**Kick-off: indoor patrol robot for airport police**

Several airport authorities are tendering for a wheeled, armless robot with a moving head. It patrols a mapped terminal hall, films faces, checks masks and temperatures, and shows the result on a chest touch screen. It takes the long rounds off the officers. We plan 150 a year. Price weighs most in the scoring, so works cost must stay under 9,000 euro.

What the halls and the police need:

- Pass queue lanes 600 mm wide and turn round within a 700 mm circle. Top no higher than 1,350 mm, face camera at least 1,000 mm up.
- At most 50 kg, for two people to lift.
- Patrol at 0.9 m/s or more on polished stone. Stop within 0.5 m when dry, and always short of stairs and escalators.
- Ramps of 1 in 10 and thresholds of 10 mm.
- A push of a fifth of its weight, 900 mm up, must not knock it over.
- Head turns at least 50° each way and nods 10° up and down. No gap round the moving head over 4 mm, because children will try it.
- Screen of 8.5 inches or more, read standing.
- 24 V supply, 80 W average on patrol, 8 hours a charge.
- It charges itself at the docks already installed: two sprung contacts, 151 and 170 mm above the floor, standing 30 mm out, 29.2 V, 7 A.
- A stop button within reach. One officer must be able to wheel a stopped robot away, even with its main fuse blown.
- Battery changed from behind in ten minutes with one hand tool.

We build machinery in small series. Our powder printer takes nothing longer than 380 mm, and there is money for five injection moulds at most.

# The design

**Staying upright in a 600 mm lane**

The lane and the push pull against each other. I want nearly 40 mm a side for steering error, so the bumper is 524 mm across and everything that carries weight stands inside it. I budget 40 kg, but the sum of all the parts comes nearer 45 kg, so I check stability at 45 kg (441 N) and the drive at the 50 kg limit.

Two driven wheels on the centreline turn the robot on the spot. Four steered wheels would do that too, but with twice the drives. At 50 kg, a 1 in 10 ramp takes 49 N plus about 10 N of rolling drag: 59 N × 0.085 m / 2 = 2.5 N m a wheel. A 24 V hub motor with a 170 mm tyre gives 5 N m rated and 12 peak. A geared motor beside each wheel would be cheaper, but at some 120 mm long it would reach into the battery's space. At 112 rpm the wheels run 1.0 m/s, and the motors can do 200.

Castors decide the tipping. Four at the corners, trailing inward, leave a lever of 117 mm to the front: 441 × 0.117 / 0.9 = 57 N. A fifth castor in front and a sixth behind, all 196 mm from the centre, move the worst line out to 160 mm, and the push rises to 78 N. The target is 88 N. More needs a wider base or skids, at the expense of lane clearance.

Six rigid castors would lift fixed wheels off the floor at a ramp's foot: 196 × 196 / 392 × 0.1 = 9.8 mm. So each wheel hangs in a milled aluminium trailing arm that can drop 21 mm and rise 10. Two springs of 27 N and 40 N of the wheel unit's own weight put about 94 N on each tyre. The pivot lies 156 mm ahead and 110 mm up, so driving forward adds 110/156 = 0.7 of the pull to the tyre's load. Braking takes the same share away.

All this bolts to a 6 mm steel plate, laser-cut and tapped. Steel puts weight low, where I want it, and costs less than aluminium. Above it, 3 mm aluminium decks stand on sawn spacers and square posts: straight bar and flat sheet, with no welded frame to straighten.

**Seeing before touching**

A lidar on the shoulders would look into the robot's own neck, so it sits low in front, in a slot 430 mm wide that gives it more than 180°. Four ultrasonic sensors and a depth camera watch ahead and behind for what stands above its plane. Five drop sensors look 25° down from 240 mm: three through a dark window above the slot, two from the back hatch. They meet the floor 540 mm beyond the outermost castor.

The bumper is the last resort. Rubber bands on rolled aluminium hoops move 5 mm onto microswitches, with a switching strip under each band. The screen leans back 25° for a standing reader, and its lower edge stands 17 mm ahead of the bumper. At chest height the robot therefore relies on its range sensors. A child's face may be there, so a switching strip must also run along the screen's lower edge and round its corners. The bezel is only 4 mm thick there, so the strip's seat and its lead's way past the yoke have to be worked out. After a touch at full speed the robot still rolls 0.28 m, so the force on a face has to be worked out and tested, and with it the speed allowed near people.

**Stopping, and being pushed away**

Each motor has a spring brake of 4 N m. At a friction of 0.6 the two tyres hold 0.6 × 188 / (1 + 0.6 × 0.7) = 79 N, so 45 kg stops from 1 m/s in 0.28 m plus the brake's delay. On wet stone, at 0.3, it is nearly 0.5 m.

A stop button high on the back drops the contactor, brakes and servos, and only a separate reset button restores them. From in front one would have to reach round the torso for it, so a second one sits in the front shell under the screen, with its contacts in series. Brakes that close without power would leave a dead robot stuck. A release button therefore feeds them from the battery through its own fuse, ahead of the main one, while it is held.

80 W for 8 h is 640 Wh. A 24 V, 30 Ah lithium iron phosphate pack holds 720 Wh and weighs 6.65 kg, low and mostly behind the axle.

**A head without a finger trap**

A 12 V bus servo turns the head through a 2:1 toothed belt. To swing 2.3 kg at about 0.1 m radius up to 60°/s in 0.2 s takes 0.023 × 5.2 = 0.12 N m, against the 1.5 that I allow at the neck, where the servo could give 4 rated. Two thin bearings 35 mm apart carry it. A 100 N shove at the head's middle puts about 520 N on the upper one, rated 3.4 kN. The spindle's 28 mm bore takes the head's cables. They twist through ±60°, so I need no slip ring.

A second servo nods the head directly. If all 1.3 kg sat 50 mm off the axis it would need 0.64 N m, against 2 rated. A plain neck tube would open a wedge under the chin at each nod. The neck sleeve instead ends in a ball about the nod axis, and the gap stays between 1 and 3.5 mm at every angle.

**A skin for 150 a year**

The price aim settles this. Moulds for two skirt halves and two torso halves would use up nearly all five, and these shells are large. They and the lower lip are vacuum-formed ABS, routed and painted. Forming asks for halves that draw off along one direction, so the seams run up the sides. Small tabs behind the seams keep the edges level.

Moulds go where neither forming nor printing serves: the chest yoke and the lidar recess, both too long for the printer, and the two head shells, which are costly to print. That makes four. Caps, belts, flanks, hatch and sensor pods are printed in PA12. Sheet brackets are laser-cut and bent.

**Putting it together**

Castors, wheel units, battery hood and power board go on the plate first, then decks, posts and computers, then the shoulder plate with the neck's drive. Skirts, bumpers and lip close the base. Front shell with its stop button, yoke and screen follow, then the back shell, the nod drive and the head. The axle caps get 6 N m a screw and no more, since the axles are hollow.

Motor leads stay in the base; those for the torso and head rise through a grommet and an edged slot in the waist deck. Leads that would do harm in each other's place get different plugs. The battery goes in last, on two runners. Four hatch screws, two on the charging panel and two on the strap free it, all M4 with one key.

**Check against the brief**

- Lane: met, 524 mm wide against 600. The wider base that the push asks for, 20 mm or more a side, leaves at most 18 mm a side; steering within that has to be tested. Turning circle: met, about 602 mm over the screen's lower corners, against 700.
- Height: met, 1,203 mm, and about 1,210 while nodding, under 1,350. Camera: met, 1,117 mm, over 1,000.
- Mass: about 45 kg by sum, of 50 allowed; to be weighed. Where two people grip it has to be worked out.
- Speed: met, 1.0 m/s, except near stairs and escalators, where half of that falls short of the 0.9 asked; the buyer must be asked about it. Stopping: about 0.3 m dry by calculation; to be tested. Down a 1 in 10 ramp **missed**: the slope takes 44 of the 79 N, which makes 0.64 m against 0.5. A lower speed there or more tyre load has to be worked out. Stairs: to be tested; on wet stone the margin is thin. Within 2 m of mapped stairs and escalators the controller therefore holds it to 0.5 m/s, which quarters the distance to 0.12 m.
- Ramp: met for torque (2.5 of 4.6 N m) and wheel drop (9.8 of 21 mm); grip on wet stone to be tested. Threshold of 10 mm: to be tested; I estimate it needs a friction of 0.4 for the castors and, from rest, 0.53 for the tyres. Wet stone gives 0.3, so the run-up needed there has to be worked out.
- Push: **missed**, 78 N at best against 88 N. The sprung wheels give way, so the castors on the pushed side lift sooner, at 254 × 0.120 / 0.9 = 34 N sideways. The base must widen until the worst line between its supports lies at least 0.2 × 900 = 180 mm from the centre of gravity, which has to be found by weighing. That takes at least half the lane clearance. The suspension must then hold against that push too; how has to be worked out and tested.
- Head: met, ±60°, 20° up and 15° down, against 50° and 10°; gap at most 3.5 mm, against 4.
- Screen: met, 9.6 inches against 8.5.
- Masks and temperatures: not shown. The head camera and a thermal camera above the screen are in; their accuracy has to be tested.
- Supply: met, 24 V. Power and 8 hours: 80 W uses nine tenths of the pack; to be tested, with little left for an aged one, which misses below 89% of its capacity; a larger pack has to be considered.
- Dock: contact strips centred at 151 and 170 mm, set 6 mm behind the bumper's face, within the contacts' 30 mm. Charging to be tested.
- Stop button: met, 800 mm up from behind and beside, and 600 mm up from in front, where an adult stoops a little. Wheeling away: provided for by the release button; the push to be tested.
- Battery: eight screws and one key; the ten minutes to be tested.
- Moulds: met, four of five.
- Cost: not costed against the 9,000 euro; that must be done before release. Formed shells, flat sheet, sawn bar and only four moulds serve it.

One more weak spot: hard acceleration. By my estimate some 120 N of pull lifts the front castors, hardly above the motors' rated 118 N and far below the 2 × 12 / 0.085 = 282 N of their peak, so the driver's current is capped at 4.6 N m a wheel: 2 × 4.6 / 0.085 = 108 N. The 10 mm threshold, at the friction of 0.4 that I estimate for the castors, takes 0.4 × 188 / (1 - 0.4 × 0.7) = 104 N. That is close, so both the threshold and the castors' lift have to be tested with the cap set.

For the buyer: the model that follows doesn't yet have the changes to base, suspension and screen edge, and stopping down a ramp isn't solved. All four hold up its release.

design.py (build123d, millimetres) builds the pieces and their assembly, and ends with product, the parts list, where each made piece names the folder of its shop programs. Its other words: bodies: what moves as one, the first standing still; joins: how the copies of a body hold; joints: a tree, each at 0 in the pose drawn; stops: copies that meet at the end of a range; couples: gears, screws, belts and cables; followers: pushed along until they touch; rolls: how it runs on the floor; springs: their two ends; cables: drawn only; order: each copy with the way it comes from, and how far; show: about six seconds of the product at work; along: threaded on before the wire is fixed; yearly: how many are made in a year; spec: the ratings, loads, sizes and flows of such a product; drives: what moves each axis; tolerances: datums, sizes and fits that matter, by piece. Part 1 of 4:

FILE: design.py
"""Airport police patrol robot: two hub-motor wheels, a head that pans and nods. It faces -y."""
import functools
import math

from build123d import *


# ---------------------------------------------------------------- sizes of the skin
WALL = 3  # vacuum-formed shells
MOULD_WALL = 2.5  # mouldings
MOULD_FILLET, BOSS_FILLET = 2, 0.7  # their inside corners: between walls, and at a boss's root and screw seat
SEAM = 1  # gap between two shells
BOND = 0.15  # glue line

SKIRT_Z, WAIST_Z, TORSO_TOP = 100, 371, 890
BELL = [(255.5, 70), (255, 100), (254, 160), (250, 210), (243, 245), (232, 280), (216, 315), (198, 345), (183, 371), (167, 397)]  # radius, height
SLOT_W, SLOT_Z0, SLOT_Z1, SLOT_BACK = 430, 190, 219, -112  # the lidar's slot
SLOT_DRAFT, SHUT_OFF = 0.7, 4  # draft of the slot's liner, and the angle at which its notch for the lidar widens toward the back
BROW_W0, BROW_W1, BROW_Z = 220, 190, 245  # the dark window above it: widths below and above, top
POD_W, POD_H, POD_R, POD_RIM, POD_Z, POD_FACE, POD_ANGLES = 59, 40, 18, 4.5, 317, 194, (-37.5, 0, 37.5)
POD_HOLE, POD_HOLES = 2.3, [(0, -11), (0, 15)]  # small holes below and above the transducers
DEPTH_W, DEPTH_H, DEPTH_Z = 158, 48, 461  # the depth camera's window
PANE_T, PANE_LEDGE, LAP = 3, 3, 8  # the two windows, the ledges that they lie on, and how far a frame laps behind its shell
SKIRT_PANE, DEPTH_PANE = (245.8, 232, 13.5, 251), (207.8, DEPTH_Z, -4.5, 420)  # reach and height of the crest, lean, radius of the bend
HATCH_W, HATCH_H, HATCH_Z, HATCH_WAY, HATCH_SCREW_X, HATCH_SCREW_Z = 248, 184, 192, 216, 115, (125, 258)  # service hatch and the way between its rails
BAND_R, BAND_Z0, BAND_Z1 = 262, 56, 98
LIP_R, LIP_Z0, LIP_Z1, LIP_EDGE = 256, 42, 54.5, 9

# Level sections: height, half width, reach to the front and to the back, fullness in front and behind, taper to the front
TORSO = [(350, 184, 183, 189, 2, 2, 0.01), (371, 179, 188, 178, 2.15, 2, 0.02), (400, 173, 198, 162, 2.45, 2.1, 0.03), (445, 170, 207, 149, 2.95, 2.2, 0.04),
         (500, 172, 210, 151, 3.1, 2.2, 0.04), (600, 180, 211, 160, 3.2, 2.2, 0.04), (700, 184, 208, 165, 3.15, 2.2, 0.04), (780, 180, 200, 165, 3.1, 2.3, 0.04),
         (850, 168, 182, 161, 2.9, 2.3, 0.04), (890, 157, 162, 156, 2.6, 2.4, 0.035), (912, 150, 150, 153, 2.5, 2.4, 0.03)]
YOKE = [(630, 190, 198, 230, 4.6, 2.4, 0.33), (650, 193, 219, 230, 5.7, 2.4, 0.31), (680, 196, 250, 230, 8, 2.4, 0.28), (700, 197, 270, 230, 9.2, 2.4, 0.265),
        (724, 198, 291, 230, 10, 2.4, 0.26), (750, 198, 296, 230, 10, 2.4, 0.275), (800, 196, 274, 230, 10, 2.4, 0.3), (845, 186, 236, 220, 9, 2.4, 0.27), (870, 174, 211, 191, 7, 2.4, 0.2),
        (890, 161, 194, 160, 3.6, 2.4, 0.08), (903, 152, 172, 140.5, 2.7, 2.4, 0.04), (913, 143, 145, 125.5, 2.35, 2.4, 0.03)]
YOKE_TOP, YOKE_ROOF = YOKE[-1][0], 3
YOKE_EDGE = [(-15, TORSO_TOP + 0.5), (-68, 881), (-103, 858), (-128, 818), (-146, 756), (-154, 696), (-158, 620)]  # its rim, seen from the side
SCREEN_AT, SCREEN_LEAN, SCREEN_W, SCREEN_H = (0, -243, 791), 25, 205, 130
BEZEL_W, BEZEL_H, BEZEL_R, BEZEL_T, BEZEL_EDGE = 244, 174, 14, 4, 3
CHEST_EYE_AT, CHEST_EYE_D, CHEST_RING_D, CHEST_EYE_SUNK = (0, -194, 890), 14, 22, 4.5
YOKE_PULL, YOKE_FIT = 55, 49  # the yoke leaves its mould, and goes on, this far forward of upright
FLANK = [(-72, 478), (-79, 490), (-71, 560), (-66, 700), (-58, 770), (-44, 798), (-10, 815), (44, 836), (70, 810), (78, 700), (55, 570), (0, 495)]  # y, z
TRIM, TRIM_T = 8, 3.5  # the raised rim along the flank's front edge
BELT_TIP, BELT_RISE, BELT_T = -105, 17, 3  # the waist belt starts at this y and rises toward the back at this angle
COLLAR_W, COLLAR_FRONT, COLLAR_BACK, COLLAR_FULL = 274, 138, 122, 2.4
COLLAR_NOTCH_W, COLLAR_NOTCH_Y = 90, -110
NECK_TOP, NECK_FLARE = 1008, 9
BALL_FRONT, BALL_BACK, BALL_W, BALL_TOP, BALL_WINDOW = 88, 97.5, 128, 1040, 80  # the sleeve's ball about the nod axis: radii, width, top, openings for the hubs

HEAD_Z, HEAD_SPLIT, FACE_Y = 1097, 30, -104
# Upright sections: y, half width, depth below and height above HEAD_Z, fullness below and above, lean of the cheeks
HEAD_FRONT = [(HEAD_SPLIT - SEAM / 2, 163, 115, 106, 2.95, 2.95, 0.08), (-10, 161, 113, 104, 2.85, 2.85, 0.13), (-50, 157, 106, 97, 2.8, 2.9, 0.22), (-82, 152, 91, 83, 3.3, 3.6, 0.35),
              (FACE_Y, 146, 68, 67, 6.5, 6.5, 0.47)]
HEAD_REAR = [(HEAD_SPLIT + SEAM / 2, 163, 115, 106, 2.95, 2.95, 0.08), (62, 156, 108, 101, 2.9, 2.9, 0.07), (95, 136, 91, 85, 2.8, 2.8, 0.05), (120, 103, 66, 62, 2.6, 2.6, 0.03),
             (134, 60, 36, 34, 2.5, 2.5, 0)]
VISOR_TIP, VISOR_FLAT, VISOR_H, VISOR_R, RIM_W, RIM_T = 148, 112, 129, 20, 8, 6  # the rim's outline: to the tips, to the corners, height, corner radius
EYE_X, EYE_D, LENS_D, EYE_T, VISOR_T = 68, 68, 58, 4, 3
LENS_SEAT = 54  # the hole behind a lens
EAR = [(-25, 1061), (HEAD_SPLIT, 1057), (72, 1063), (72, 1122), (HEAD_SPLIT, 1134), (-25, 1122)]  # side cap: y, z
CROWN_D, CROWN_FRONT, CROWN_BACK = 124, -68, 78
THROAT_W, THROAT_FRONT, THROAT_BACK = BALL_W + 4, -78, 88  # the head's opening, 1 to 3.5 clear of the ball at every angle
CHEEK_HOLE, CHEEK_HOLES = 3, [((way * 136, -84, 1055), (way * 5, -1, -3)) for way in (-1, 1)]  # place, way out

# ---------------------------------------------------------------- sizes inside: base
PITCH = {2: 0.4, 2.5: 0.45, 3: 0.5, 4: 0.7, 5: 0.8, 6: 1, 8: 1.25}
CLEAR = {2: 2.4, 2.5: 2.9, 3: 3.4, 4: 4.5, 5: 5.5, 6: 6.6, 8: 9}
THIN, DECK_T = 2, 3  # the two aluminium sheets


def four(x, y, x0=0, y0=0):
    return [(x0 + i * x, y0 + j * y) for j in (-1, 1) for i in (-1, 1)]


def pair(x, y):
    return [(-x, y), (x, y)]


def polar(radius, angle):
    """A place at that angle from the front, toward +x."""
    return radius * math.sin(math.radians(angle)), -radius * math.cos(math.radians(angle))


def both_halves(radius, angles):
    return [polar(radius, a + turn) for turn in (0, 180) for a in angles]


PLATE_R, PLATE_Z, PLATE_T = 245, 85, 6  # base plate
PLATE_TOP = PLATE_Z + PLATE_T
WHEEL_D, WHEEL_W, TRACK, AXLE_D, AXLE_FLAT = 170, 46, 380, 16, 6.5  # 6.5-inch hub motor
AXLE_Z, TRAVEL = WHEEL_D / 2, 10
BRAKE_D, WHEEL_WELL, CARRIER_WELL = 87, 157, 100  # the motor's brake, where the openings for it begin, and the width of those for the carriers
CARRIER_X, CARRIER_W, CARRIER_L, CARRIER_R, CARRIER_FOOT, WING_Z0, WING_Z1 = 140, 37.5, 132, 12, 60, 30, 49  # heights from the axle
PIVOT_Y, PIVOT_Z, PIVOT_D, NOSE, SWING = -156, 25, 10, 10, 3.6  # the carrier trails its pivot, so driving forward adds 0.7 of the pull to the tyre's load
DROOP = 8  # it swings further down than up, so that the tyre keeps the floor at a ramp's foot and behind a step
CHANNEL, CHANNEL_L, CHANNEL_SCREWS = (50, 30, 5), 32, four(11, 7)  # the pivot's bracket: width, height, wall
CAP_T, CAP_L, CAP_R, CAP_GAP, CAP_SCREWS, CAP_THREAD = 13.5, 58, 4, 0.5, four(10, 19), 19
ROD_D, ROD_Y, ROD_COLLAR, ROD_COLLAR_H, ROD_THREAD, ROD_RELIEF, ROD_CENTRE = 10, 52, 16, 2, 17, (6, 2.5), 2.6
ROD_HOLE, SPRING_SEAT, REBOUND = 16, (20.5, 2), (28, 4)  # the rods only carry the bridge, and pass clear through the carrier
BUSH_D, BUSH_L, BUSH_FLANGE = 12, 10, 18
WHEEL_SPRING = {"wire": 1.5, "outer": 20, "active_coils": 10, "free_length": 75, "fitted_length": 42}  # 27 N each: at rest 94 N on each tyre, 254 N on the castors
SPRING_Z = AXLE_Z + WING_Z1 - SPRING_SEAT[1]
BRIDGE_Z, BRIDGE_W = SPRING_Z + WHEEL_SPRING["fitted_length"], 24
CASTORS = four(140, 137) + both_halves(196, [0])  # six, as near the rim as they can swivel
CASTOR_D, CASTOR_W, CASTOR_TRAIL, CASTOR_PLATE, CASTOR_T, CASTOR_HOLES = 65, 20, 20, 60, 2.5, 24
CASTOR_ROOM = CASTOR_D + 2 * CASTOR_TRAIL + 4
BUMPER_ARCS, BUMPER_TRAVEL, BAND_T, EDGE_T, HOOP_T = {"front": 118, "rear": 60.5}, 5, 3, 3, 3  # half angles; band, switching edge and hoop
HOOP_R, HOOP_Z, BAND_IN = BAND_R - BAND_T - EDGE_T - HOOP_T - 2 * BOND, (BAND_Z0 + 1, BAND_Z1 - 1), BAND_R - BAND_T
HOOP_CHAMFER = 0.5  # on both rims of a hoop, which a hand meets under the band
EDGE_LEAD = (-33, 66, 6)  # the hole for a switching edge's lead: angle from the hoop's middle, height, diameter
TAB_X, TAB_Y, TAB_L, TAB_PIN_L = 200, 111, 30, 10  # slotted tabs that carry the front hoop's flanks
GUIDE_X, GUIDE_Y, GUIDE_Z, GUIDE, GUIDE_SCREWS, PIN_D, PIN_L, PIN_HEAD = 72, 183, 77, (30, 20, 16), pair(10.5, 10), 8, 40, 5.5
BUMPER_SPRING = {"wire": 0.8, "outer": 11, "active_coils": 5, "free_length": 30, "fitted_length": PIN_L - GUIDE[1]}  # 8 N each
GUIDE_BORE, SHOE_T, SHOE_THREAD = PIN_D + 0.2, 12, 13
SWITCH_T, SWITCH_HOLES, LEVER_HINGE, LEVER_L, LEVER_LIFT = 6.4, pair(4.75, 0), (-8.6, 7.6), 32, 12.5
GUIDES = [Location((x, way * GUIDE_Y, GUIDE_Z), (0, 0, 90 - 90 * way)) for way in (-1, 1) for x in (-GUIDE_X, GUIDE_X)]
DROP_R, DROP_Z, DROP_DIP, DROP_FRONT, DROP_REAR = 223, 240, 25, (0, -20, 20), (196, 164)
DOCK_R, DOCK_Z = 232, 229  # the receiver for the dock's beams
SENSOR_NOSE, SENSOR_SEAT, SENSOR_HOLES = (24, 13, 10), (42, 18, 9), pair(17, 0)
LIP_POSTS = four(96, 214) + four(100, 55)
LIP_WELL_X, LIP_WELL_Y, LIP_NOTCH = (156, 222), (-92, 85), (117, 36)  # the lip's opening for a wheel; its notch for the axle's clamp: inner edge, half length
BATTERY, BATTERY_Y, HANDLE, HANDLE_Z = (160, 190, 140), 75, (100, 25, 14), 27  # the pack slides out backward through the hatch
BATTERY_SOCKETS, BATTERY_SOCKET_Z, BATTERY_SOCKET_L = {"main": (-48, 36), "charge": (12, 16), "gauge": (62, 10)}, 109, 8  # in its back: x and width
BATTERY_FRONT, BATTERY_BACK = BATTERY_Y - BATTERY[1] / 2, BATTERY_Y + BATTERY[1] / 2
RUNNER, RUNNERS, RUNNER_HOLES = (20, 240, 10), pair(62, 100), [(0, y) for y in (-110, 0, 110)]  # they carry it 3 over the bumper
HOOD_PLAY, HOOD_REACH, HOOD_FOOT_Y, HOOD_SCREWS, HOOD_STOP = 1, 101, 42, four(93, 40, 0, 112), (18, 35, 95)  # its stops: width, from and to what height
HOOD_H = RUNNER[2] + BATTERY[2] + HOOD_PLAY
STRAP_Z, STRAP_W, STRAP_HOLES, PAD, PAD_GAP = 171, 30, pair(93, 0), (130, 25, 3), 2
DRIVER, DRIVER_Y, DRIVER_HOLES = (150, 97, 31), -112, four(69, 40)
POWER_BOARD, POWER_Y, POWER_HOLES, BOARD_T, BOARD_LIFT, STANDOFF_HOLE = (150, 140), 85, four(69, 65.5) + [(-11, -65.5), (2.5, 65.5)], 1.6, 8, 4.2  # on the battery's hood
CONTACTOR_AT, FUSE_AT, FOOT_HOLES, FOOT_T = (134, 134), (-134, 134), [(0, -30), (0, 30)], 5
PANEL_W, PANEL_Z0, PANEL_Z1, PANEL_Y, PANEL_T, PANEL_SCREWS = 120, 113, 181, 245, 2.5, pair(42, 230)  # charging panel
STRIP_R, STRIP_T, STRIP_H, STRIP_ANGLE, STRIP_Z, STRIP_SCREW_X, SOCKET_X, SOCKET_Z = 253, 3, 12, 11, (151, 170), 30, 26, 128
STUD_SLEEVE, TERMINAL_T, TERMINAL_L, TERMINAL_D, WASHER_T = (6, 3.2, 10), 0.75, 15, 3.3, 0.8  # a strip's terminal is clamped on metal alone
FOOT_BLOCKS, FOOT_BLOCK_R = (-53, -28, 28, 53, 127, 139, 221, 233), 236  # the skirt's bonded blocks: angles, radius of the screw
FOOT_BLOCK_SCREWS = [polar(FOOT_BLOCK_R, angle) for angle in FOOT_BLOCKS]
TOP_BLOCKS, TOP_BLOCK_R = (-75, 75), 171
SEAM_TAB, SEAM_TAB_LEAD = (16, 4, 20), (12, 2)  # a tab behind a side seam: bonded length, flat lap, height; its lead-in: length, depth
SEAM_TAB_GLUE = 0.3  # the glue line at the flat tab's middle, when its ends lie on the curved shell
FRONT_SKIRT_TAB, REAR_SKIRT_TAB = 140, 115  # their heights: one in each half, so that neither gives way alone
LIDAR_DECK_Z, LIDAR_SPACERS, LIDAR_Y, LIDAR_D, LIDAR_BASE, LIDAR_HOLES = 147, pair(95, -200) + pair(84, -110), -205, 54, (60, 60, 35), four(22, 22)
WAIST_DECK_Z, WAIST_DECK_R, WAIST_SPACERS, HARNESS_AT, HARNESS_D = 347, 180, pair(104, -88) + pair(135, 85) + pair(104, 112), (118, 45), 44
LEAD_D, DECK_SLOT, CLINCH_HOLE = 14, (144, 36, -72), 5.4  # holes for grommets and for M4 press nuts
SPACER_D, SHORT_SPACER_D, END_THREAD, SCREW_THREAD, INSERT_D, INSERT_HOLE = 16, 12, 15, 8, 5, 12
SONAR_X, SONAR_Z, SONAR_D = 11, 2, 15
SONAR_SCREWS, SONAR_BOSS = pair(24, 0), 8

# ---------------------------------------------------------------- torso
POST, FRONT_POSTS, REAR_POSTS, SHOULDER_Z = 20, pair(100, -110), pair(72, 85), 857
POST_Z, SHOULDER_TOP = WAIST_DECK_Z + DECK_T, SHOULDER_Z + DECK_T
FRONT_X, FRONT_Y, REAR_X, REAR_Y = *FRONT_POSTS[1], *REAR_POSTS[1]
FORMER_T, FRONT_FORMERS, REAR_FORMERS, FORMER_SEAT = 10, (525, 640), (475, 745), 12  # ribs bonded into the shells
REAR_SHELL_TABS = (420, 580, 740)  # heights of the seam tabs: the front shell's edge lies between them and the belt and flank
SHOULDER_WINGS = (322, 40, 8)  # the shoulder plate backs both shells at the side seams, 1.5 clear: span, width, corner radius
TRAY_Z0, TRAY_Z1, TRAY_SCREWS = 412, 800, (425, 750)
COMPUTER, COMPUTER_Z, COMPUTER_HOLES = (150, 105, 45), (630, 740), four(80, 40)
PLUG_ROOM = 52  # from a computer's socket to its cable's run: a plug of 36 and the bend
CONTROL_BOARD, CONTROL_Z, CONTROL_HOLES = (124, 92), 470, four(57.5, 41.5)
ROUTER, ROUTER_AT, AMPLIFIER, AMPLIFIER_AT = (90, 70, 25), (-62, -5), (60, 45, 18), (62, -5)
ANTENNAS, ANTENNA, SMA_D, SMA_L = [(-35, -22), (35, -22)], (10, 110), 6.35, 8  # on the router's two SMA sockets
DEPTH_CAMERA, DEPTH_BACK, DEPTH_HOLES = (140, 30, 28), -168, pair(45, 0)
FAN_Z, FAN_HOLES, SPEAKERS, SPEAKER_HOLES, FAN_PLATE_Z = 590, four(35.75, 35.75), pair(30, 675), four(21, 21), (545, 705)  # 80 mm fan
VENTS, VENT_W, VENT_H = [FAN_Z + 14 * k for k in range(-2, 3)] + [661, 675, 689], 104, 8
STOP_Y, STOP_Z, STOP_HOLE, STOP_TAB_W = 140, 800, 22.3, 124  # 22 mm panel buttons to IEC 60947-5-1
FRONT_STOP_Y, FRONT_STOP_Z = -211, 600  # the second stop button, where the front shell is flattest
BUTTONS, BUTTON_NOTCH, BUTTON_DEPTH, BUTTON_BLOCK_X = pair(44, STOP_Z), (3.2, 24.1), 52, -10  # reset and brake release, beside the stop button
DISPLAY, DISPLAY_BACK, DISPLAY_HOLES, BRACKET_SCREWS = (226, 148, 8), (150, 100, 14), four(37.5, 37.5), pair(FRONT_X, 775)  # VESA 75
BEZEL_GAP, GASKET = 0.5, (6, 1.6)  # the bezel stands clear of the yoke, taped to the glass: width, thickness
DISPLAY_GAP = GASKET[1] - BEZEL_GAP
CHEST_W, CHEST_Z = 236, 685  # the front shell's opening under the yoke
COLLAR_SCREWS, COLLAR_T, COLLAR_HOLE = four(*map(abs, polar(78, 65))), 3, 100

# ---------------------------------------------------------------- neck and head
BEARING_D, BEARING_OD, BEARING_B, BEARING_APART = 40, 52, 7, 35  # 61808
HOUSING_TOP, HOUSING_D, HOUSING_FLANGE, HOUSING_PILOT, HOUSING_SCREWS = 955, 72, (98, 6), 60, four(30, 30)
BEARING_Z = (HOUSING_TOP - BEARING_B - BEARING_APART, HOUSING_TOP - BEARING_B)
STOP_R, STOP_D, STOP_SEAT, STOP_DEEP, LID_SCREWS, PAN, PAN_STOP = 31, 5, 4.98, 12, [polar(31, a) for a in (-70, 70, 180)], 60, 65
SPINDLE_Z, SPINDLE_BORE, SPINDLE_END, SPINDLE_TOP, SPINDLE_PILOT, DISC_SCREWS = 833, 28, 36, 48, 32, [polar(20, 45 + 90 * k) for k in range(4)]
RING_H, CLIP_T, CLIP_GROOVE = 6, 1.75, (37.5, 1.85)  # DIN 471
DISC_Z, DISC_T, DISC_D, SLEEVE_PLAY = 968, 8, 118, 0.45
SLEEVE_SCREWS = (-76, 76, 180)  # angles from the front
BELT_PITCH, BELT_W, BELT_TEETH, PULLEY_TEETH, PULLEY_TOP, PAN_SERVO_Y = 3, 9, 100, (30, 60), 853.5, 81.22  # HTD 3M
SERVO, SERVO_END, SERVO_SHAFT, SERVO_HOLES = (61, 40, 41), 15, (8, 22), [(x, y) for x in (-9, 40) for y in (-15, 15)]
ANCHOR_Z, ANCHOR_SCREWS, ANCHOR_HOLE = 822, pair(56, 0), 24  # holds the head's cables under the spindle
NOD_Z, NOD, NOD_STOP_R, NOD_SEAT = 1050, (-20, 15), 17, 15.99  # press seat of an F688
FORK_X, FORK_W, FORK_SCREWS = 50, 50, four(36, 16)
CHEEK_X, HUB_D, STUB_D, HUB_T, HUB_SCREWS = 78, 42, 46, 6, four(11, 11)
FRAME_FRONT, FRAME_BACK, FRAME_Z0, FRAME_Z1, FRAME_EAR = -80, 70, 1028, 1155, 106
FACE_BOSSES, BACK_BOSSES = [*pair(52, 47), (0, -22)], four(95, 20)  # x and height over HEAD_Z
EYE_BOARD, EYE_BOARD_Y, EYE_BOARD_HOLES, LAMP_R, BOSS_HOLE = (208, 76), -90, four(99, 33), 22, 10
HEAD_CAMERA_Z, HEAD_CAMERA_D, MODULE_HOLES, EYE_PLUG = 20, 14, pair(11, 0), (-34, -10)
MIC_Y, MIC_Z, MIC_SCREWS, MICS, MIC_D = 5, 1190, [polar(27, a) for a in (60, 180, 300)], [polar(18, 30 + 60 * k) for k in range(6)], 4
MIC_DUCT, MIC_GASKET, MIC_SEAL = 2.5, (45, 27, 2), 1.4  # each microphone's duct; the gasket, and what it is squeezed to

# The middles of the plugs on the boards, in each board's coordinates
POWER_PLUGS = {**{name: (x, 61) for name, x in {"supply": -50, "switch": -22, "charge": 12.5, "socket": 38, "dock": 54}.items()},
               **{name: (67, y) for name, y in {"coil": 14, "control": -11, "buttons": -39}.items()},
               **{name: (x, -50) for name, x in {"brake 1": 26, "brake 2": 36, "lidar": 46, "service": 57}.items()},
               **{name: (x, -61) for name, x in {"pan": -33, "nod": 11, "display": 26, "router": 36, "amplifier": 46, "motion": 57}.items()}}
CONTROL_PLUGS = {**{name: (x, -22) for name, x in {"bumper 3": 48, "bumper 1": 40, "drop 2": 31.5, "sonar 1": 21, "can": 10.5, "sonar 2": 0, "drop 1": -10.5, "sonar 3": -21, "drop 3": -31.5,
                                                   "bumper 2": -40, "bumper 4": -48}.items()},
                 **{name: (x, -38) for name, x in {"edge 1": 44, "gauge": 26, "drop 4": 16, "sonar 4": 5, "dock": -6, "drop 5": -16, "edge 2": -44}.items()},
                 **{name: (x, 38) for name, x in {"power": 35, "eyes": 6, "host": -20, "fan": -44}.items()}}

LOW = (Align.CENTER, Align.CENTER, Align.MIN)
SCREEN = Plane(SCREEN_AT, (1, 0, 0), (0, -math.cos(math.radians(SCREEN_LEAN)), math.sin(math.radians(SCREEN_LEAN))))
YOKE_DRAW, YOKE_WAY = (Vector(0, 0, 1).rotate(Axis.X, angle) for angle in (YOKE_PULL, YOKE_FIT))
FRONT, BACK = Plane.XZ, Plane((0, 0, 0), (-1, 0, 0), (0, 1, 0))
CHEST_EYE = Plane(CHEST_EYE_AT, (1, 0, 0), YOKE_WAY)
HEAD_AXES = Plane((0, 0, HEAD_Z), (-1, 0, 0), (0, 1, 0))
HATCH, WAIST_BELTS = Location((0, 220, HATCH_Z), (8, 0, 0)), [Location((0, 0, WAIST_Z), (BELT_RISE, 0, way * 30)) for way in (1, -1)]  # their own axes, in which they lie flattest


# ---------------------------------------------------------------- lofted bodies
def even(rows, count):
    """Rows at even steps, on curves that pass through the given ones and never overshoot them."""
    steps = [math.hypot(b[0] - a[0], max(abs(v - u) for u, v in zip(a[1:4], b[1:4]))) for a, b in zip(rows, rows[1:])]
    rates = [[(v - u) / h for u, v in zip(a, b)] for a, b, h in zip(rows, rows[1:], steps)]
    slopes = [rates[0], *([2 * p * q / (p + q) if p * q > 0 else 0 for p, q in zip(a, b)] for a, b in zip(rates, rates[1:])), rates[-1]]
    out = []
    for i in range(count):
        s, k = i * sum(steps) / (count - 1), 0
        while k < len(steps) - 1 and s > steps[k]:
            s, k = s - steps[k], k + 1
        t, h = s / steps[k], steps[k]
        out.append([(1 + 2 * t) * (1 - t) ** 2 * a + t * (1 - t) ** 2 * h * p + t * t * (3 - 2 * t) * b + t * t * (t - 1) * h * q
                    for a, b, p, q in zip(rows[k], rows[k + 1], slopes[k], slopes[k + 1])])
    return out


def outline(row, cheeks=False, count=56):
    """Points round one section, from +y on. The taper narrows the -y half, or both halves if cheeks."""
    level, half, minus, plus, full_minus, full_plus, taper = row
    points = []
    for k in range(count):
        turn = 2 * math.pi * k / count
        turn += 0.13 * math.sin(4 * turn)  # closer at the corners
        u, v = -math.sin(turn), math.cos(turn)
        reach, full = (plus, full_plus) if v > 0 else (minus, full_minus)
        size = (abs(u) ** full + abs(v) ** full) ** (1 / full)
        y = reach * v / size
        lean = taper * (math.hypot(y, 8) - 8) if cheeks or y < 0 else 0
        points.append(Vector((half - lean) * u / size, y, level))
    return points


def sections(rows, wall=0.0, cheeks=False, count=22):
    """The sections of a body, each moved in by wall, measured square to the skin."""
    rings = [outline(row, cheeks) for row in even(rows, count)]
    out = []
    for k, ring in enumerate(rings):
        before, after, moved = rings[max(k - 1, 0)], rings[min(k + 1, count - 1)], []
        for i, point in enumerate(ring):
            along = (ring[(i + 1) % len(ring)] - ring[i - 1]).normalized()
            normal, rise = Vector(along.Y, -along.X, 0), after[i] - before[i]
            moved.append(point - normal * (wall * math.hypot(1, rise.dot(normal) / rise.Z)))
        out.append(moved)
    return out


def closed(points):
    return Wire([Edge.make_spline(points, periodic=True, parameters=list(range(len(points) + 1)))])


def lofted(rings, at=Plane.XY):
    return Solid.make_loft([closed([at.from_local_coords(p) for p in ring]) for ring in rings])


@functools.cache
def bell(wall=0.0):
    """The skirt's body, wall inside its skin."""
    line = Edge.make_spline(BELL)
    points = [line @ (k / 24) + Vector(-(line % (k / 24)).Y, (line % (k / 24)).X) * wall for k in range(25)]
    with BuildPart() as body:
        with BuildSketch(Plane.XZ):
            with BuildLine():
                Spline(points)
                Polyline(points[-1], (0, points[-1].Y), (0, points[0].Y), points[0])
            make_face()
        revolve(axis=Axis.Z)
    return body.part.solid().rotate(Axis.Z, 20)


@functools.cache
def torso(wall=0.0):
    return lofted(sections(TORSO, wall))


@functools.cache
def yoke_body(wall=0.0):
    """The yoke before its rim is trimmed: flat on top, and flat behind the screen's bezel."""
    with BuildPart() as body:
        add(lofted(sections(YOKE, wall, count=34)))
        split(bisect_by=SCREEN.offset(-BEZEL_T - wall), keep=Keep.BOTTOM)
        if wall:
            split(bisect_by=Plane.XY.offset(YOKE_TOP - YOKE_ROOF), keep=Keep.BOTTOM)
            fillet(body.faces().filter_by(GeomType.PLANE).sort_by(Axis.Z)[1:].edges(), MOULD_FILLET)
    return body.part.solid()


@functools.cache
def head(side, wall=0.0):
    """The front (-1) or the rear (1) half of the head; the room inside runs past the split."""
    rows = HEAD_FRONT if side < 0 else HEAD_REAR
    rings = sections(rows, wall, True, 14)
    if wall:
        rings[0] = [p - Vector(0, 0, side * 0.3) for p in rings[0]]
    with BuildPart() as body:
        add(lofted(rings, HEAD_AXES))
        if wall > 0:
            split(bisect_by=Plane((0, rows[-1][0] - side * wall, 0), z_dir=(0, side, 0)), keep=Keep.BOTTOM)
    return body.part.solid()


@functools.cache
def whole_head(wall=0.0):
    return lofted(sections(HEAD_FRONT[:0:-1] + [(HEAD_SPLIT, *HEAD_REAR[0][1:])] + HEAD_REAR[1:], wall, True, 24), HEAD_AXES)


# ---------------------------------------------------------------- sketches and features that several pieces share
def block(x0, x1, y0, y1, z0, z1):
    return Solid.make_box(x1 - x0, y1 - y0, z1 - z0, Plane((x0, y0, z0)))


def prism(face, plane, start, end, taper=0):
    """A sketch drawn on XY, set on plane and drawn out from start to end."""
    face = (plane.offset(start) * face).faces()[0]
    if not taper:
        return Solid.extrude(face, plane.z_dir * (end - start))
    return Solid.extrude_taper(face if face.normal_at().dot(plane.z_dir) * (end - start) > 0 else -face, plane.z_dir * (end - start), taper)


def rounded(points, radii):
    """A polygon with one corner radius, or one for each corner."""
    with BuildSketch() as shape:
        Polygon(*points, align=None)
        for point, radius in zip(points, radii if isinstance(radii, tuple) else [radii] * len(points)):
            if radius:
                fillet(shape.vertices().sort_by_distance((*point, 0))[0], radius)
    face = shape.sketch.face()
    return face if face.normal_at().Z > 0 else -face


def oblong(width, height, radius, at=(0, 0)):
    with BuildSketch() as shape:
        with Locations(at):
            SlotOverall(width, height) if radius >= height / 2 else RectangleRounded(width, height, radius)
    return shape.sketch.face()


def grown(face, by):
    return Face(face.outer_wire().offset_2d(by))


def turned(profile, angle=360):
    """A profile of (radius, z) turned about z."""
    with BuildPart() as body:
        with BuildSketch(Plane.XZ):
            Polygon(*profile, align=None)
        revolve(axis=Axis.Z, revolution_arc=angle)
    return body.part


def ring(outer, bore, z0, z1):
    return turned([(bore / 2, z0), (outer / 2, z0), (outer / 2, z1), (bore / 2, z1)])


def bent(line, t):
    """The section of a sheet t thick whose middle follows line; every bend has an inner radius of t."""
    sides = []
    for side in (1, -1):
        points, radii = [], []
        for k, point in enumerate(line):
            ways = [(Vector(b) - Vector(a)).normalized() for a, b in zip(line[max(k - 1, 0):], line[max(k, 1):k + 2])]
            u, v = ways[0], ways[-1]
            shift = Vector(-u.Y - v.Y, u.X + v.X) * (side * t / 2 / (1 + u.dot(v)))
            points.append((point[0] + shift.X, point[1] + shift.Y))
            radii.append(0 if len(ways) == 1 else t if u.cross(v).Z * side > 0 else 2 * t)
        sides.append((points[::side], radii[::side]))
    return rounded(sides[0][0] + sides[1][0], tuple(sides[0][1] + sides[1][1]))


def holes(d, places, plane=Plane.XY, start=-20, end=20):
    return [Solid.make_cylinder(d / 2, end - start, Plane(plane.from_local_coords((x, y, start)), z_dir=plane.z_dir)) for x, y in places]


def drilled(d, depth):
    """A blind hole down from z = 0, with the drill's point."""
    return turned([(0, 1), (d / 2, 1), (d / 2, -depth), (0, -depth - 0.3 * d)])


def tapped(d, depth):
    """A blind thread down from z = 0; its core hole runs three pitches further."""
    core, floor = (d - PITCH[d]) / 2, -depth - 3 * PITCH[d]
    return turned([(0, 1), (d / 2, 1), (d / 2, -depth), (core, -depth), (core, floor), (0, floor - 0.6 * core)])


def arc_slot(radius, start, end, width):
    with BuildSketch() as shape:
        SlotArc(Edge.make_circle(radius, start_angle=start, end_angle=end), width)
    return shape.sketch.face()


def toward(at, way):
    """A place whose z points that way."""
    return Location(Plane(at, z_dir=way))


def on(plane, places, lift=0.0, flip=False):
    return [Location(plane) * Location((x, y, lift), (180 * flip, 0, 0)) for x, y in places]


def about(place, piece):
    """A piece that was cut from the robot's skin, in its own axes."""
    with BuildPart() as own:
        add(place.inverse() * piece)
    return own.part


def level(z):
    return Plane.XY.offset(z)


def moved(places, x, y):
    return [(u + x, v + y) for u, v in places]


def spun(angle):
    return Location((0, 0, 0), (0, 0, angle))


def visor_outline(inset=0.0):
    slope = math.atan2(VISOR_TIP - VISOR_FLAT, VISOR_H / 2)
    tip, high = VISOR_TIP - inset / math.cos(slope), VISOR_H / 2 - inset
    flat = tip - high * math.tan(slope)
    return rounded([(tip, 0), (flat, high), (-flat, high), (-tip, 0), (-flat, -high), (flat, -high)], VISOR_R - inset)


def under_yoke(reach=250):
    """All that lies below and behind the yoke's rim."""
    with BuildSketch() as shape:
        with BuildLine():
            Spline(YOKE_EDGE, tangents=((-1, 0), (0, -1)))
            Polyline(YOKE_EDGE[-1], (YOKE_EDGE[-1][0], 800 - reach), (reach, 800 - reach), (reach, YOKE_EDGE[0][1]), YOKE_EDGE[0])
        make_face()
    return prism(shape.sketch, Plane.YZ, -250, 250)


def mouth_outline():
    """The lidar's slot, and the seat of the window above it."""
    with BuildSketch() as shape:
        add(oblong(SLOT_W, SLOT_Z1 - SLOT_Z0, 10, (0, (SLOT_Z0 + SLOT_Z1) / 2)))
        add(brow_outline(SLOT_Z1 - 12))
    return shape.sketch.face()


def brow_outline(bottom, inset=0.0):
    slope = (BROW_W0 - BROW_W1) / 2 / (BROW_Z - SLOT_Z1)
    low, high = BROW_W0 / 2 + slope * (SLOT_Z1 - bottom) - inset * 1.15, BROW_W1 / 2 - inset * 0.6
    return rounded([(-low, bottom), (low, bottom), (high, BROW_Z - inset), (-high, BROW_Z - inset)], (0.8, 0.8, 5 - inset, 5 - inset))


def pod_outline(grow=0.0):
    return oblong(POD_W + 2 * grow, POD_H + 2 * grow, POD_R + grow, (0, POD_Z))


def pod_hole(angle):
    """The hole for a pod at that angle, as the router sees it from the front."""
    if not angle:
        return pod_outline(0.3)
    side, rim, a, points = Edge.make_spline(BELL).positions([k / 2000 for k in range(1200, 1900)]), pod_outline(0.7).outer_wire(), math.radians(angle), []
    for u, z, _ in (rim @ (k / 32) for k in range(32)):
        r = min(side, key=lambda p: abs(p.Y - z)).X - WALL * (0.55 - 1.1 * math.copysign(1, angle) * u / POD_W)
        points.append((u * math.cos(a) + math.sqrt(r * r - u * u) * math.sin(a), z))
    return Face(closed(points))


def depth_outline(grow=0.0):
    return oblong(DEPTH_W + 2 * grow, DEPTH_H + 2 * grow, DEPTH_H, (0, DEPTH_Z))


def panel_outline(grow=0.0):
    return oblong(PANEL_W + 2 * grow, PANEL_Z1 - PANEL_Z0 + 2 * grow, 6 + grow, (0, (PANEL_Z0 + PANEL_Z1) / 2))


def hatch_outline(grow=0.0):
    """It runs out at the skirt's lower rim, so that the battery meets no sill."""
    return oblong(HATCH_W + 2 * grow, HATCH_H + 10 + 2 * grow, 8 + grow, (0, HATCH_Z - 5))


def facing(radius, z, angle=0.0, dip=0.0):
    """A place at that angle from the front, whose z looks outward and dip degrees down."""
    return spun(angle) * Location((0, -radius, z), (90 + dip, 0, 0))


def on_back(x, z):
    """A place on the skin of the rear skirt, whose z stands square to it."""
    side = Edge.make_spline(BELL)
    at = side.find_intersection_points(Axis((0, z, 0), (1, 0, 0)))[0]
    way = side.tangent_at(at)
    return facing(at.X, z, 180 - math.degrees(math.asin(x / at.X)), math.degrees(math.atan2(way.X, way.Y)))


def on_seam(body, way, z):
    """The places, right and left, of the seam tabs that are bonded into the front (-1) or the rear (1) half; their y looks inward."""
    middle, places = (SEAM_TAB[0] - SEAM_TAB[1]) / 2, []
    for at, outward in body(WALL + SEAM_TAB_GLUE).find_intersection_points(Axis((-300, way * middle, z), (1, 0, 0))):
        along = Vector(0, -way, 0) + outward * way * outward.Y
        places.append(Location(Plane(at, along, outward.cross(along))) * Pos(middle, 0, 0))
    return places


DROPS = [facing(DROP_R, DROP_Z, angle, DROP_DIP) for angle in DROP_FRONT + DROP_REAR]
DOCK = facing(DOCK_R, DOCK_Z, 180)
HATCH_SCREWS = [on_back(x, z) for height in HATCH_SCREW_Z for x, z in pair(HATCH_SCREW_X, height)]


def chest_outline():
    return rounded([(-CHEST_W / 2, CHEST_Z), (CHEST_W / 2, CHEST_Z), (CHEST_W / 2, 845), (88, 872), (88, TORSO_TOP + 9), (-88, TORSO_TOP + 9), (-88, 872), (-CHEST_W / 2, 845)],
                   (20, 20, 10, 10, 6, 6, 10, 10))


def back_openings():
    """Vents, the holes of three buttons and four screw holes in the rear shell."""
    return ([oblong(VENT_W, VENT_H, VENT_H, (0, z)) for z in VENTS]
            + [Face(Wire.make_circle(d / 2, Plane((x, z, 0)))) for d, x, z in [(46, 0, STOP_Z)] + [(27, x, z) for x, z in BUTTONS] + [(10, x, z) for z in REAR_FORMERS for x, _ in REAR_POSTS]])


def lip_well(way):
    """Room for a wheel and its axle's clamp, down to full droop."""
    (inner, outer), (front, back), (notch, half) = LIP_WELL_X, LIP_WELL_Y, LIP_NOTCH
    corners = [(outer, front), (outer, back), (inner, back), (inner, half), (notch, half), (notch, -half), (inner, -half), (inner, front)]
    return rounded([(way * x, y) for x, y in corners], (24, 24, 24, 8, 8, 8, 8, 29))


def lip_openings():
    """Room for wheels and castors, and the key's way to the skirt's screws."""
    keys = [place for place in FOOT_BLOCK_SCREWS if all(math.dist(place, castor) > CASTOR_ROOM / 2 for castor in CASTORS)]
    return ([lip_well(way) for way in (-1, 1)]
            + [Face(Wire.make_circle(d / 2, Plane((x, y, 0)))) for d, places in ((CASTOR_ROOM, CASTORS), (12, keys)) for x, y in places])


def split_outline(half, front, back, radii):
    """An opening that is widest on the head's split, so that both moulds draw out of it."""
    return rounded([(2.5 - half, front), (half - 2.5, front), (half, HEAD_SPLIT), (half - 1.5, back), (1.5 - half, back), (-half, HEAD_SPLIT)],
                   (radii[0], radii[0], 0, radii[1], radii[1], 0))


def crown_outline():
    return split_outline(CROWN_D / 2 + 1.5, CROWN_FRONT, CROWN_BACK, (58, 44))


def throat_outline():
    """A half circle in front and a half ellipse behind; it is widest on the head's split."""
    half = THROAT_W / 2
    with BuildSketch() as shape:
        with BuildLine():
            CenterArc((0, THROAT_FRONT + half), half, 180, 180)
            add(Edge.make_ellipse(half + 1, THROAT_BACK - HEAD_SPLIT, Plane((0, HEAD_SPLIT, 0)), 0, 180))
            for way in (-1, 1):
                Line((way * half, THROAT_FRONT + half), (way * (half + 1), HEAD_SPLIT))
        make_face()
    return shape.sketch.face()


def ear_outline():
    return rounded(EAR, (6, 0, 6, 6, 0, 6))


# ---------------------------------------------------------------- skirt, bumper and lip
def half_shell(body, way, z0, z1):
    """A formed half: the front one (-1) or the rear one (1)."""
    with BuildPart() as shell:
        add(body())
        add(body(WALL), mode=Mode.SUBTRACT)
        add(block(-300, 300, *sorted((way * SEAM / 2, way * 300)), z0, z1), mode=Mode.INTERSECT)
    return shell.part


def make_front_skirt():
    with BuildPart() as skirt:
        add(half_shell(bell, -1, SKIRT_Z, WAIST_Z))
        add(prism(mouth_outline(), FRONT, 100, 300), mode=Mode.SUBTRACT)
        add([prism(pod_hole(a), FRONT, 100, 300) for a in POD_ANGLES], mode=Mode.SUBTRACT)
    return skirt.part


def make_rear_skirt():
    with BuildPart() as skirt:
        add(half_shell(bell, 1, SKIRT_Z, WAIST_Z))
        add([prism(face, BACK, 100, 300) for face in (pod_hole(0), hatch_outline())], mode=Mode.SUBTRACT)
    return skirt.part


def recess_bodies():
    """The lidar recess: its outside, the room in it, and the notch through which the lidar enters."""
    high, middle, mouth = SLOT_Z1 - SLOT_Z0, (0, (SLOT_Z0 + SLOT_Z1) / 2), BELL[0][0] + 2

    def trough(wall):
        with BuildPart() as body:
            add(prism(oblong(SLOT_W + 2 * wall, high + 2 * wall, 10 + wall, middle), FRONT, mouth, -SLOT_BACK - wall, SLOT_DRAFT))
            fillet(body.faces().sort_by(Axis.Y)[-1].edges(), MOULD_FILLET + wall)
        return body.part

    half, nose, back = LIDAR_D / 2 + 1, LIDAR_Y - LIDAR_D / 2 - 2, SLOT_BACK + 2 * MOULD_WALL
    wide = half + (back - nose) * math.tan(math.radians(SHUT_OFF))
    notch = prism(rounded([(-half, nose), (half, nose), (wide, back), (-wide, back)], (half, half, 0, 0)), Plane.XY, SLOT_Z0 - 10, SLOT_Z1 - 3)
    return trough(MOULD_WALL), trough(0), notch


def make_lidar_recess():
    outer, room, notch = recess_bodies()
    with BuildPart() as recess:
        add(outer)
        add([room, notch], mode=Mode.SUBTRACT)
        add(bell(WALL + BOND), mode=Mode.INTERSECT)
    return recess.part


def pane_drum(pane, inset=0.0):
    """The cylinder on which a window is bent, inset under its outer face."""
    reach, z, lean, radius = pane
    return facing(reach, z, 0, -lean) * Solid.make_cylinder(radius - inset, 120, Plane((0, -60, -radius), (0, 0, -1), (0, 1, 0)))


def pane_face(pane, edge):
    """A window's outer face."""
    return (pane_drum(pane) & prism(edge, FRONT, 150, 300)).faces().filter_by(GeomType.CYLINDER).sort_by(Axis.Y)[0]


def patch(edge, outer, inner):
    """What lies within edge, between two skins."""
    with BuildPart() as piece:
        add(edge)
        add(outer, mode=Mode.INTERSECT)
        add(inner, mode=Mode.SUBTRACT)
    return piece.part


def bent_pane(pane, edge):
    with BuildPart() as window:
        thicken(pane_face(pane, edge), -PANE_T)
    return window.part


def make_skirt_window():
    return bent_pane(SKIRT_PANE, brow_outline(SLOT_Z1 + 1, BOND))


def make_depth_window():
    return bent_pane(DEPTH_PANE, depth_outline(-2 * BOND))


def window_frame(body, pane, edge):
    """A frame that is bonded behind a shell's opening; edge(grow) is the opening's outline, and the window lies on the ledge."""
    with BuildPart() as frame:
        add(patch(prism(edge(LAP), FRONT, 150, 300), body(WALL + BOND), body(2 * WALL + BOND)))
        add(prism(edge(-PANE_LEDGE), FRONT, 150, 300), mode=Mode.SUBTRACT)
        add(prism(edge(0.5), FRONT, 150, 300) - pane_drum(pane, PANE_T + BOND), mode=Mode.SUBTRACT)
    return frame.part


def make_depth_window_frame():
    return window_frame(torso, DEPTH_PANE, depth_outline)


def sensor_pocket(reach):
    """The way for a sensor's nose through its seat, and the pilots for its two screws."""
    return [slab((SENSOR_NOSE[0] + 0.6, SENSOR_NOSE[1] + 0.6, reach + 1), 2, -1), *holes(2.3, SENSOR_HOLES, start=-1, end=SENSOR_SEAT[2])]


def make_skirt_window_frame():
    """Its sill lies over the lidar recess, and carries the three front drop sensors."""
    sill, (wide, high, deep) = SLOT_Z1 + MOULD_WALL + BOND, SENSOR_SEAT
    edge = lambda grow: brow_outline(SLOT_Z1 - 12, -grow)
    with BuildPart() as frame:
        add(window_frame(bell, SKIRT_PANE, edge))
        add(ring(2 * DROP_R + 42, 2 * DROP_R - 24, sill, sill + 2) & prism(edge(LAP - 1), FRONT, 150, 300))
        add([place * block(-wide / 2, wide / 2, -high - 4, high / 2, 0, deep) for place in DROPS[:3]])
        split(bisect_by=level(sill))
        add([place * cut for place in DROPS[:3] for cut in sensor_pocket(deep + 0.5)], mode=Mode.SUBTRACT)
    return frame.part


def make_hatch():
    """Opens the way to battery, main fuse and power board, and carries the rear drop sensors and the dock's receiver."""
    seats = (*DROPS[3:], DOCK)
    with BuildPart() as hatch:
        add(prism(hatch_outline(-SEAM), BACK, 100, 300))
        add(bell(WALL), mode=Mode.SUBTRACT)
        add([place * slab((*SENSOR_SEAT[:2], 40), 2) for place in seats])
        add(bell(), mode=Mode.INTERSECT)
        add([place * cut for place in seats for cut in sensor_pocket(40)], mode=Mode.SUBTRACT)
        add(prism(panel_outline(1), BACK, 200, 300), mode=Mode.SUBTRACT)
        split(bisect_by=level(SKIRT_Z))
        add([place * holes(CLEAR[4], [(0, 0)], start=-6, end=2)[0] for place in HATCH_SCREWS], mode=Mode.SUBTRACT)
    return about(HATCH, hatch.part)


@functools.cache
def make_left_hatch_rail():
    """Bonded behind the edge of the rear skirt's opening."""
    inner, outer, seats = HATCH_WAY / 2, HATCH_W / 2 + 1.5 * LAP, HATCH_SCREWS[1::2]
    with BuildPart() as rail:
        add(patch(block(inner, outer, 100, 300, HATCH_Z - HATCH_H / 2, HATCH_Z + HATCH_H / 2), bell(WALL + BOND), bell(2 * WALL + BOND)))
        add([place * holes(11, [(0, 0)], start=-WALL - 10, end=-WALL - 0.1)[0] for place in seats])
        add([place * holes(INSERT_D, [(0, 0)], end=0)[0] for place in seats], mode=Mode.SUBTRACT)
    return rail.part


def make_right_hatch_rail():
    return other_side(make_left_hatch_rail())

def make_sonar_pod():
    with BuildPart() as pod:
        add(prism(pod_outline(), FRONT, POD_FACE - 2, 300))
        add(bell(-0.6), mode=Mode.INTERSECT)
        add(patch(prism(pod_outline(POD_RIM), FRONT, 170, 300), bell(-1.3), bell(-BOND)))
        add(prism(pod_outline(-2), FRONT, POD_FACE, 300), mode=Mode.SUBTRACT)
        add(holes(SONAR_D + 0.6, pair(SONAR_X, POD_Z + SONAR_Z), FRONT, 180, 200), mode=Mode.SUBTRACT)
        add(holes(6.5, moved(SONAR_SCREWS, 0, POD_Z), FRONT, POD_FACE - 2 - SONAR_BOSS, POD_FACE - 1))
        add(holes(POD_HOLE, moved(SONAR_SCREWS + POD_HOLES, 0, POD_Z), FRONT, 170, POD_FACE + 0.01), mode=Mode.SUBTRACT)
    return pod.part


# Blocks and formers are screwed to a jig that copies the frame, and are bonded with gap-filling methacrylate into the shell as it lies in its nest
BLOCK_PLANE, NOOK_R = Plane.YZ, 3.5  # the router's inside corners


def skirt_block(z0, z1, corners, insert, nook=None):
    """A flat block that is bonded on edge inside the skirt from z0 to z1."""
    reach = lambda z: min(p.Y for p, _ in bell(WALL + BOND).find_intersection_points(Axis((FORMER_T / 2, 0, z), (0, 1, 0))))
    edge = [(reach(z), z) for z in (z0, (z0 + z1) / 2, z1)]
    with BuildPart() as piece:
        with BuildSketch(BLOCK_PLANE) as side:
            with BuildLine():
                ThreePointArc(edge)
                Polyline(edge[-1], *[(-r, z) for r, z in corners], edge[0])
            make_face()
            if nook:
                fillet(side.vertices().sort_by_distance((-nook[0], nook[1], 0))[0], NOOK_R)
        extrude(amount=FORMER_T / 2, both=True)
        add(insert * drilled(INSERT_D, INSERT_HOLE), mode=Mode.SUBTRACT)
    return piece.part


def make_foot_block():
    """It stands on the base plate, behind the bumper's travel."""
    top, inner = SKIRT_Z + 42, FOOT_BLOCK_R - 7
    return skirt_block(SKIRT_Z + 1, top, [(PLATE_R, top), (inner, PLATE_TOP + 18), (inner, PLATE_TOP), (PLATE_R, PLATE_TOP), (PLATE_R, SKIRT_Z + 1)], toward((0, -FOOT_BLOCK_R, PLATE_TOP), (0, 0, -1)),
                       (PLATE_R, SKIRT_Z + 1))


def make_top_block():
    """It lies under the waist deck."""
    foot, inner = WAIST_DECK_Z - 34, TOP_BLOCK_R - 7
    return skirt_block(foot, WAIST_DECK_Z, [(inner, WAIST_DECK_Z), (inner, WAIST_DECK_Z - 18), (205, foot)], Pos(0, -TOP_BLOCK_R, WAIST_DECK_Z))


def seam_tab_section():
    (bonded, lap, _), (lead, deep) = SEAM_TAB, SEAM_TAB_LEAD
    return [(-bonded, 0), (lap, 0), (lap + lead, deep), (lap + lead, WALL), (-bonded, WALL)]


def make_seam_tab():
    """Bonded with gap-filling methacrylate behind one half of a side seam; the other half slides over its lead-in and lies on it."""
    with BuildPart() as tab:
        with BuildSketch():
            Polygon(*seam_tab_section(), align=None)
        extrude(amount=SEAM_TAB[2] / 2, both=True)
    return tab.part


def lip_body(wall=0.0, top=LIP_Z1):
    """The lip's dish, wall inside its skin; its side leans out by 5 degrees."""
    lean, floor = math.tan(math.radians(5)), LIP_Z0 + wall
    at = lambda z: LIP_R - wall + (z - LIP_Z1) * lean
    with BuildPart() as body:
        with BuildSketch(Plane.XZ):
            add(rounded([(0, floor), (at(floor), floor), (at(top), top), (0, top)], (0, LIP_EDGE - wall, 0, 0)))
        revolve(axis=Axis.Z)
    return body.part


def make_lip():
    with BuildPart() as lip:
        add(lip_body())
        add(lip_body(WALL, LIP_Z1 + 1), mode=Mode.SUBTRACT)
        add([prism(face, level(LIP_Z0), -1, LIP_EDGE) for face in lip_openings()] + holes(CLEAR[4], LIP_POSTS, level(LIP_Z0)), mode=Mode.SUBTRACT)
    return lip.part


def bumper_arc(which, radius, t, z0, z1):
    """An arc about -y for the front, about +y for the rear."""
    with BuildPart() as arc:
        add(turned([(radius, z0), (radius + t, z0), (radius + t, z1), (radius, z1)], 2 * BUMPER_ARCS[which]), rotation=(0, 0, (90 if which == "rear" else -90) - BUMPER_ARCS[which]))
    return arc.part


def hoop(which):
    angle, z, d = EDGE_LEAD
    with BuildPart() as strip:
        add(bumper_arc(which, HOOP_R, HOOP_T, *HOOP_Z))
        chamfer(strip.faces().filter_by(Plane.XY).edges(), HOOP_CHAMFER)
        add(facing(HOOP_R, z, angle + 180 * (which == "rear")) * holes(d, [(0, 0)])[0], mode=Mode.SUBTRACT)
    return strip.part


def make_front_hoop():
    return hoop("front")


def make_rear_hoop():
    return hoop("rear")


def make_switching_edge(which):
    """It lies under the whole band, and feels a touch from any side."""
    return bumper_arc(which, BAND_IN - BOND - EDGE_T, EDGE_T, *HOOP_Z)


def make_front_band():
    return bumper_arc("front", BAND_IN, BAND_T, BAND_Z0, BAND_Z1)


def make_rear_band():
    return bumper_arc("rear", BAND_IN, BAND_T, BAND_Z0, BAND_Z1)


def make_charging_panel():
    """Carries the contact strips, the main switch and the socket in the rear skirt's window."""
    with BuildPart() as panel:
        add(prism(panel_outline(), BACK, PANEL_Y, PANEL_Y + PANEL_T))
        for z in STRIP_Z:
            add(ring(2 * STRIP_R, 0, z - STRIP_H / 2, z + STRIP_H / 2) & block(-49, 49, PANEL_Y + 1, 300, 0, 300))
        add(block(-50, 50, 198, PANEL_Y - 7, PLATE_TOP, PLATE_TOP + 4))
        for x in (-13, 10):
            add(prism(rounded([(200, PLATE_TOP + 2), (PANEL_Y - 3, PLATE_TOP + 2), (PANEL_Y - 3, PANEL_Z0 + 2), (PANEL_Y + 1, PANEL_Z0 + 2), (PANEL_Y + 1, PANEL_Z1 - 6), (PANEL_Y - 3, PANEL_Z1 - 6)], 0), Plane.YZ, x, x + 3))
        add(holes(CLEAR[4], PANEL_SCREWS, level(PLATE_TOP), -1, 5), mode=Mode.SUBTRACT)
        add(holes(20, [(SOCKET_X, SOCKET_Z)], BACK, PANEL_Y - 1, 260) + holes(16.2, [(-SOCKET_X, SOCKET_Z)], BACK, PANEL_Y - 1, 260), mode=Mode.SUBTRACT)
        add(holes(CLEAR[3], [p for z in STRIP_Z for p in pair(STRIP_SCREW_X, z)], BACK, PANEL_Y - 1, 260), mode=Mode.SUBTRACT)
        add(holes(STUD_SLEEVE[0] + 0.6, STUDS, BACK, PANEL_Y - 1, 260), mode=Mode.SUBTRACT)
    return panel.part


STRIP_FACE, STUD_FACE = (math.sqrt((STRIP_R + STRIP_T) ** 2 - x ** 2) - 0.1 for x in (STRIP_SCREW_X, 0))
STUDS, TERMINAL_Y = [(0, z) for z in STRIP_Z], STRIP_R - STUD_SLEEVE[2]


def make_contact_strip():
    with BuildPart() as strip:
        add(turned([(STRIP_R, -STRIP_H / 2), (STRIP_R + STRIP_T, -STRIP_H / 2), (STRIP_R + STRIP_T, STRIP_H / 2), (STRIP_R, STRIP_H / 2)], 2 * STRIP_ANGLE), rotation=(0, 0, 90 - STRIP_ANGLE))
        for place in on(BACK, pair(STRIP_SCREW_X, 0), STRIP_FACE) + on(BACK, [(0, 0)], STUD_FACE):
            add(place * countersink(3), mode=Mode.SUBTRACT)
    return strip.part


def countersink(d, depth=8):
    """For an ISO 10642 head that lies flush at z = 0."""
    return turned([(0, 1), (1.12 * d + 1, 1), (CLEAR[d] / 2, CLEAR[d] / 2 - 1.12 * d), (CLEAR[d] / 2, -depth), (0, -depth)])


# ---------------------------------------------------------------- torso's skin
def make_front_shell():
    with BuildPart() as shell:
        add(half_shell(torso, -1, WAIST_Z + SEAM, TORSO_TOP))
        add(prism(depth_outline(), FRONT, 100, 300), mode=Mode.SUBTRACT)
        add(prism(chest_outline(), FRONT, 60, 300), mode=Mode.SUBTRACT)
        add(holes(STOP_HOLE, [(0, FRONT_STOP_Z)], FRONT, 100, 300), mode=Mode.SUBTRACT)
    return shell.part


def make_rear_shell():
    with BuildPart() as shell:
        add(half_shell(torso, 1, WAIST_Z + SEAM, TORSO_TOP))
        add([prism(face, BACK, 100, 300) for face in back_openings()], mode=Mode.SUBTRACT)
    return shell.part


def former(z, way):
    """A flat rib, bonded into the front (-1) or the rear (1) shell at height z, that lies against the posts."""
    edge, x = (FRONT_Y - POST / 2, FRONT_X) if way < 0 else (REAR_Y + POST / 2, REAR_X)
    cuts = [section(torso(WALL + BOND), section_by=level(z + dz), mode=Mode.PRIVATE).faces()[0] for dz in (-FORMER_T / 2, FORMER_T / 2)]
    reach = lambda u: min(max(way * v.Y for e in cuts[k].intersect(Axis((u, 0, z + (k - 0.5) * FORMER_T), (0, 1, 0))).edges() for v in e.vertices()) for k in (0, 1))
    half = x + 22
    rim = [(half * k / 8, way * reach(half * k / 8)) for k in range(-8, 9)]
    with BuildPart() as rib:
        with BuildSketch(level(-FORMER_T / 2)):
            with BuildLine():
                Spline(rim)
                Polyline(rim[-1], (half, edge), (-half, edge), rim[0])
            make_face()
            depth = abs(rim[10][1] - edge)
            add(oblong(2 * x - 40, depth - 28, 10, (0, edge + way * depth / 2)), mode=Mode.SUBTRACT)
            if way > 0:
                add([oblong(15, 100, NOOK_R, (u, edge + FORMER_SEAT + 50)) for u in (-x, x)], mode=Mode.SUBTRACT)
        extrude(amount=FORMER_T, dir=(0, 0, 1))
        if way > 0:
            add(holes(CLEAR[4], pair(x, 0), BACK, edge - 1, edge + FORMER_SEAT + 1), mode=Mode.SUBTRACT)
        else:
            add([place * drilled(INSERT_D, INSERT_HOLE) for place in on(BACK, pair(x, 0), edge)], mode=Mode.SUBTRACT)
    return rib.part


def make_lower_front_former():
    return former(FRONT_FORMERS[0], -1)


def make_upper_front_former():
    return former(FRONT_FORMERS[1], -1)


def make_lower_rear_former():
    return former(REAR_FORMERS[0], 1)


def make_upper_rear_former():
    return former(REAR_FORMERS[1], 1)


def flank_outline():
    return rounded(FLANK, (4, 10, 400, 400, 60, 30, 100, 14, 40, 400, 200, 100))


@functools.cache
def make_left_flank():
    with BuildSketch() as rim:
        add(grown(flank_outline(), TRIM - 1))
        add(grown(flank_outline(), -1), mode=Mode.SUBTRACT)
        Polygon((-120, 460), (-62, 460), (-62, 490), (0, 700), (46, 830), (46, 860), (-120, 860), align=None, mode=Mode.INTERSECT)
    with BuildPart() as flank:
        for face, t in ((flank_outline(), MOULD_WALL), (rim.sketch, TRIM_T)):
            add(prism(face, Plane.YZ, 140, 200) & torso(-BOND - t))
        add(torso(-BOND), mode=Mode.SUBTRACT)
    return flank.part


@functools.cache
def make_left_belt():
    top = WAIST_Z + SEAM + 3
    side = rounded([(BELT_TIP, WAIST_Z + SEAM), (220, WAIST_Z + SEAM), (220, top + (220 - BELT_TIP) * math.tan(math.radians(BELT_RISE))), (BELT_TIP, top)], 0)
    return about(WAIST_BELTS[0], patch(prism(side, Plane.YZ, SEAM / 2, 220), torso(-BOND - BELT_T), torso(-BOND)))


def other_side(piece):
    with BuildPart() as twin:
        add(piece.mirror(Plane.YZ))
    return twin.part


def make_right_flank():
    return other_side(make_left_flank())


def make_right_belt():
    return other_side(make_left_belt())


def yoke_seat():
    return torso(-0.3).split(level(TORSO_TOP + 0.5), Keep.BOTTOM)
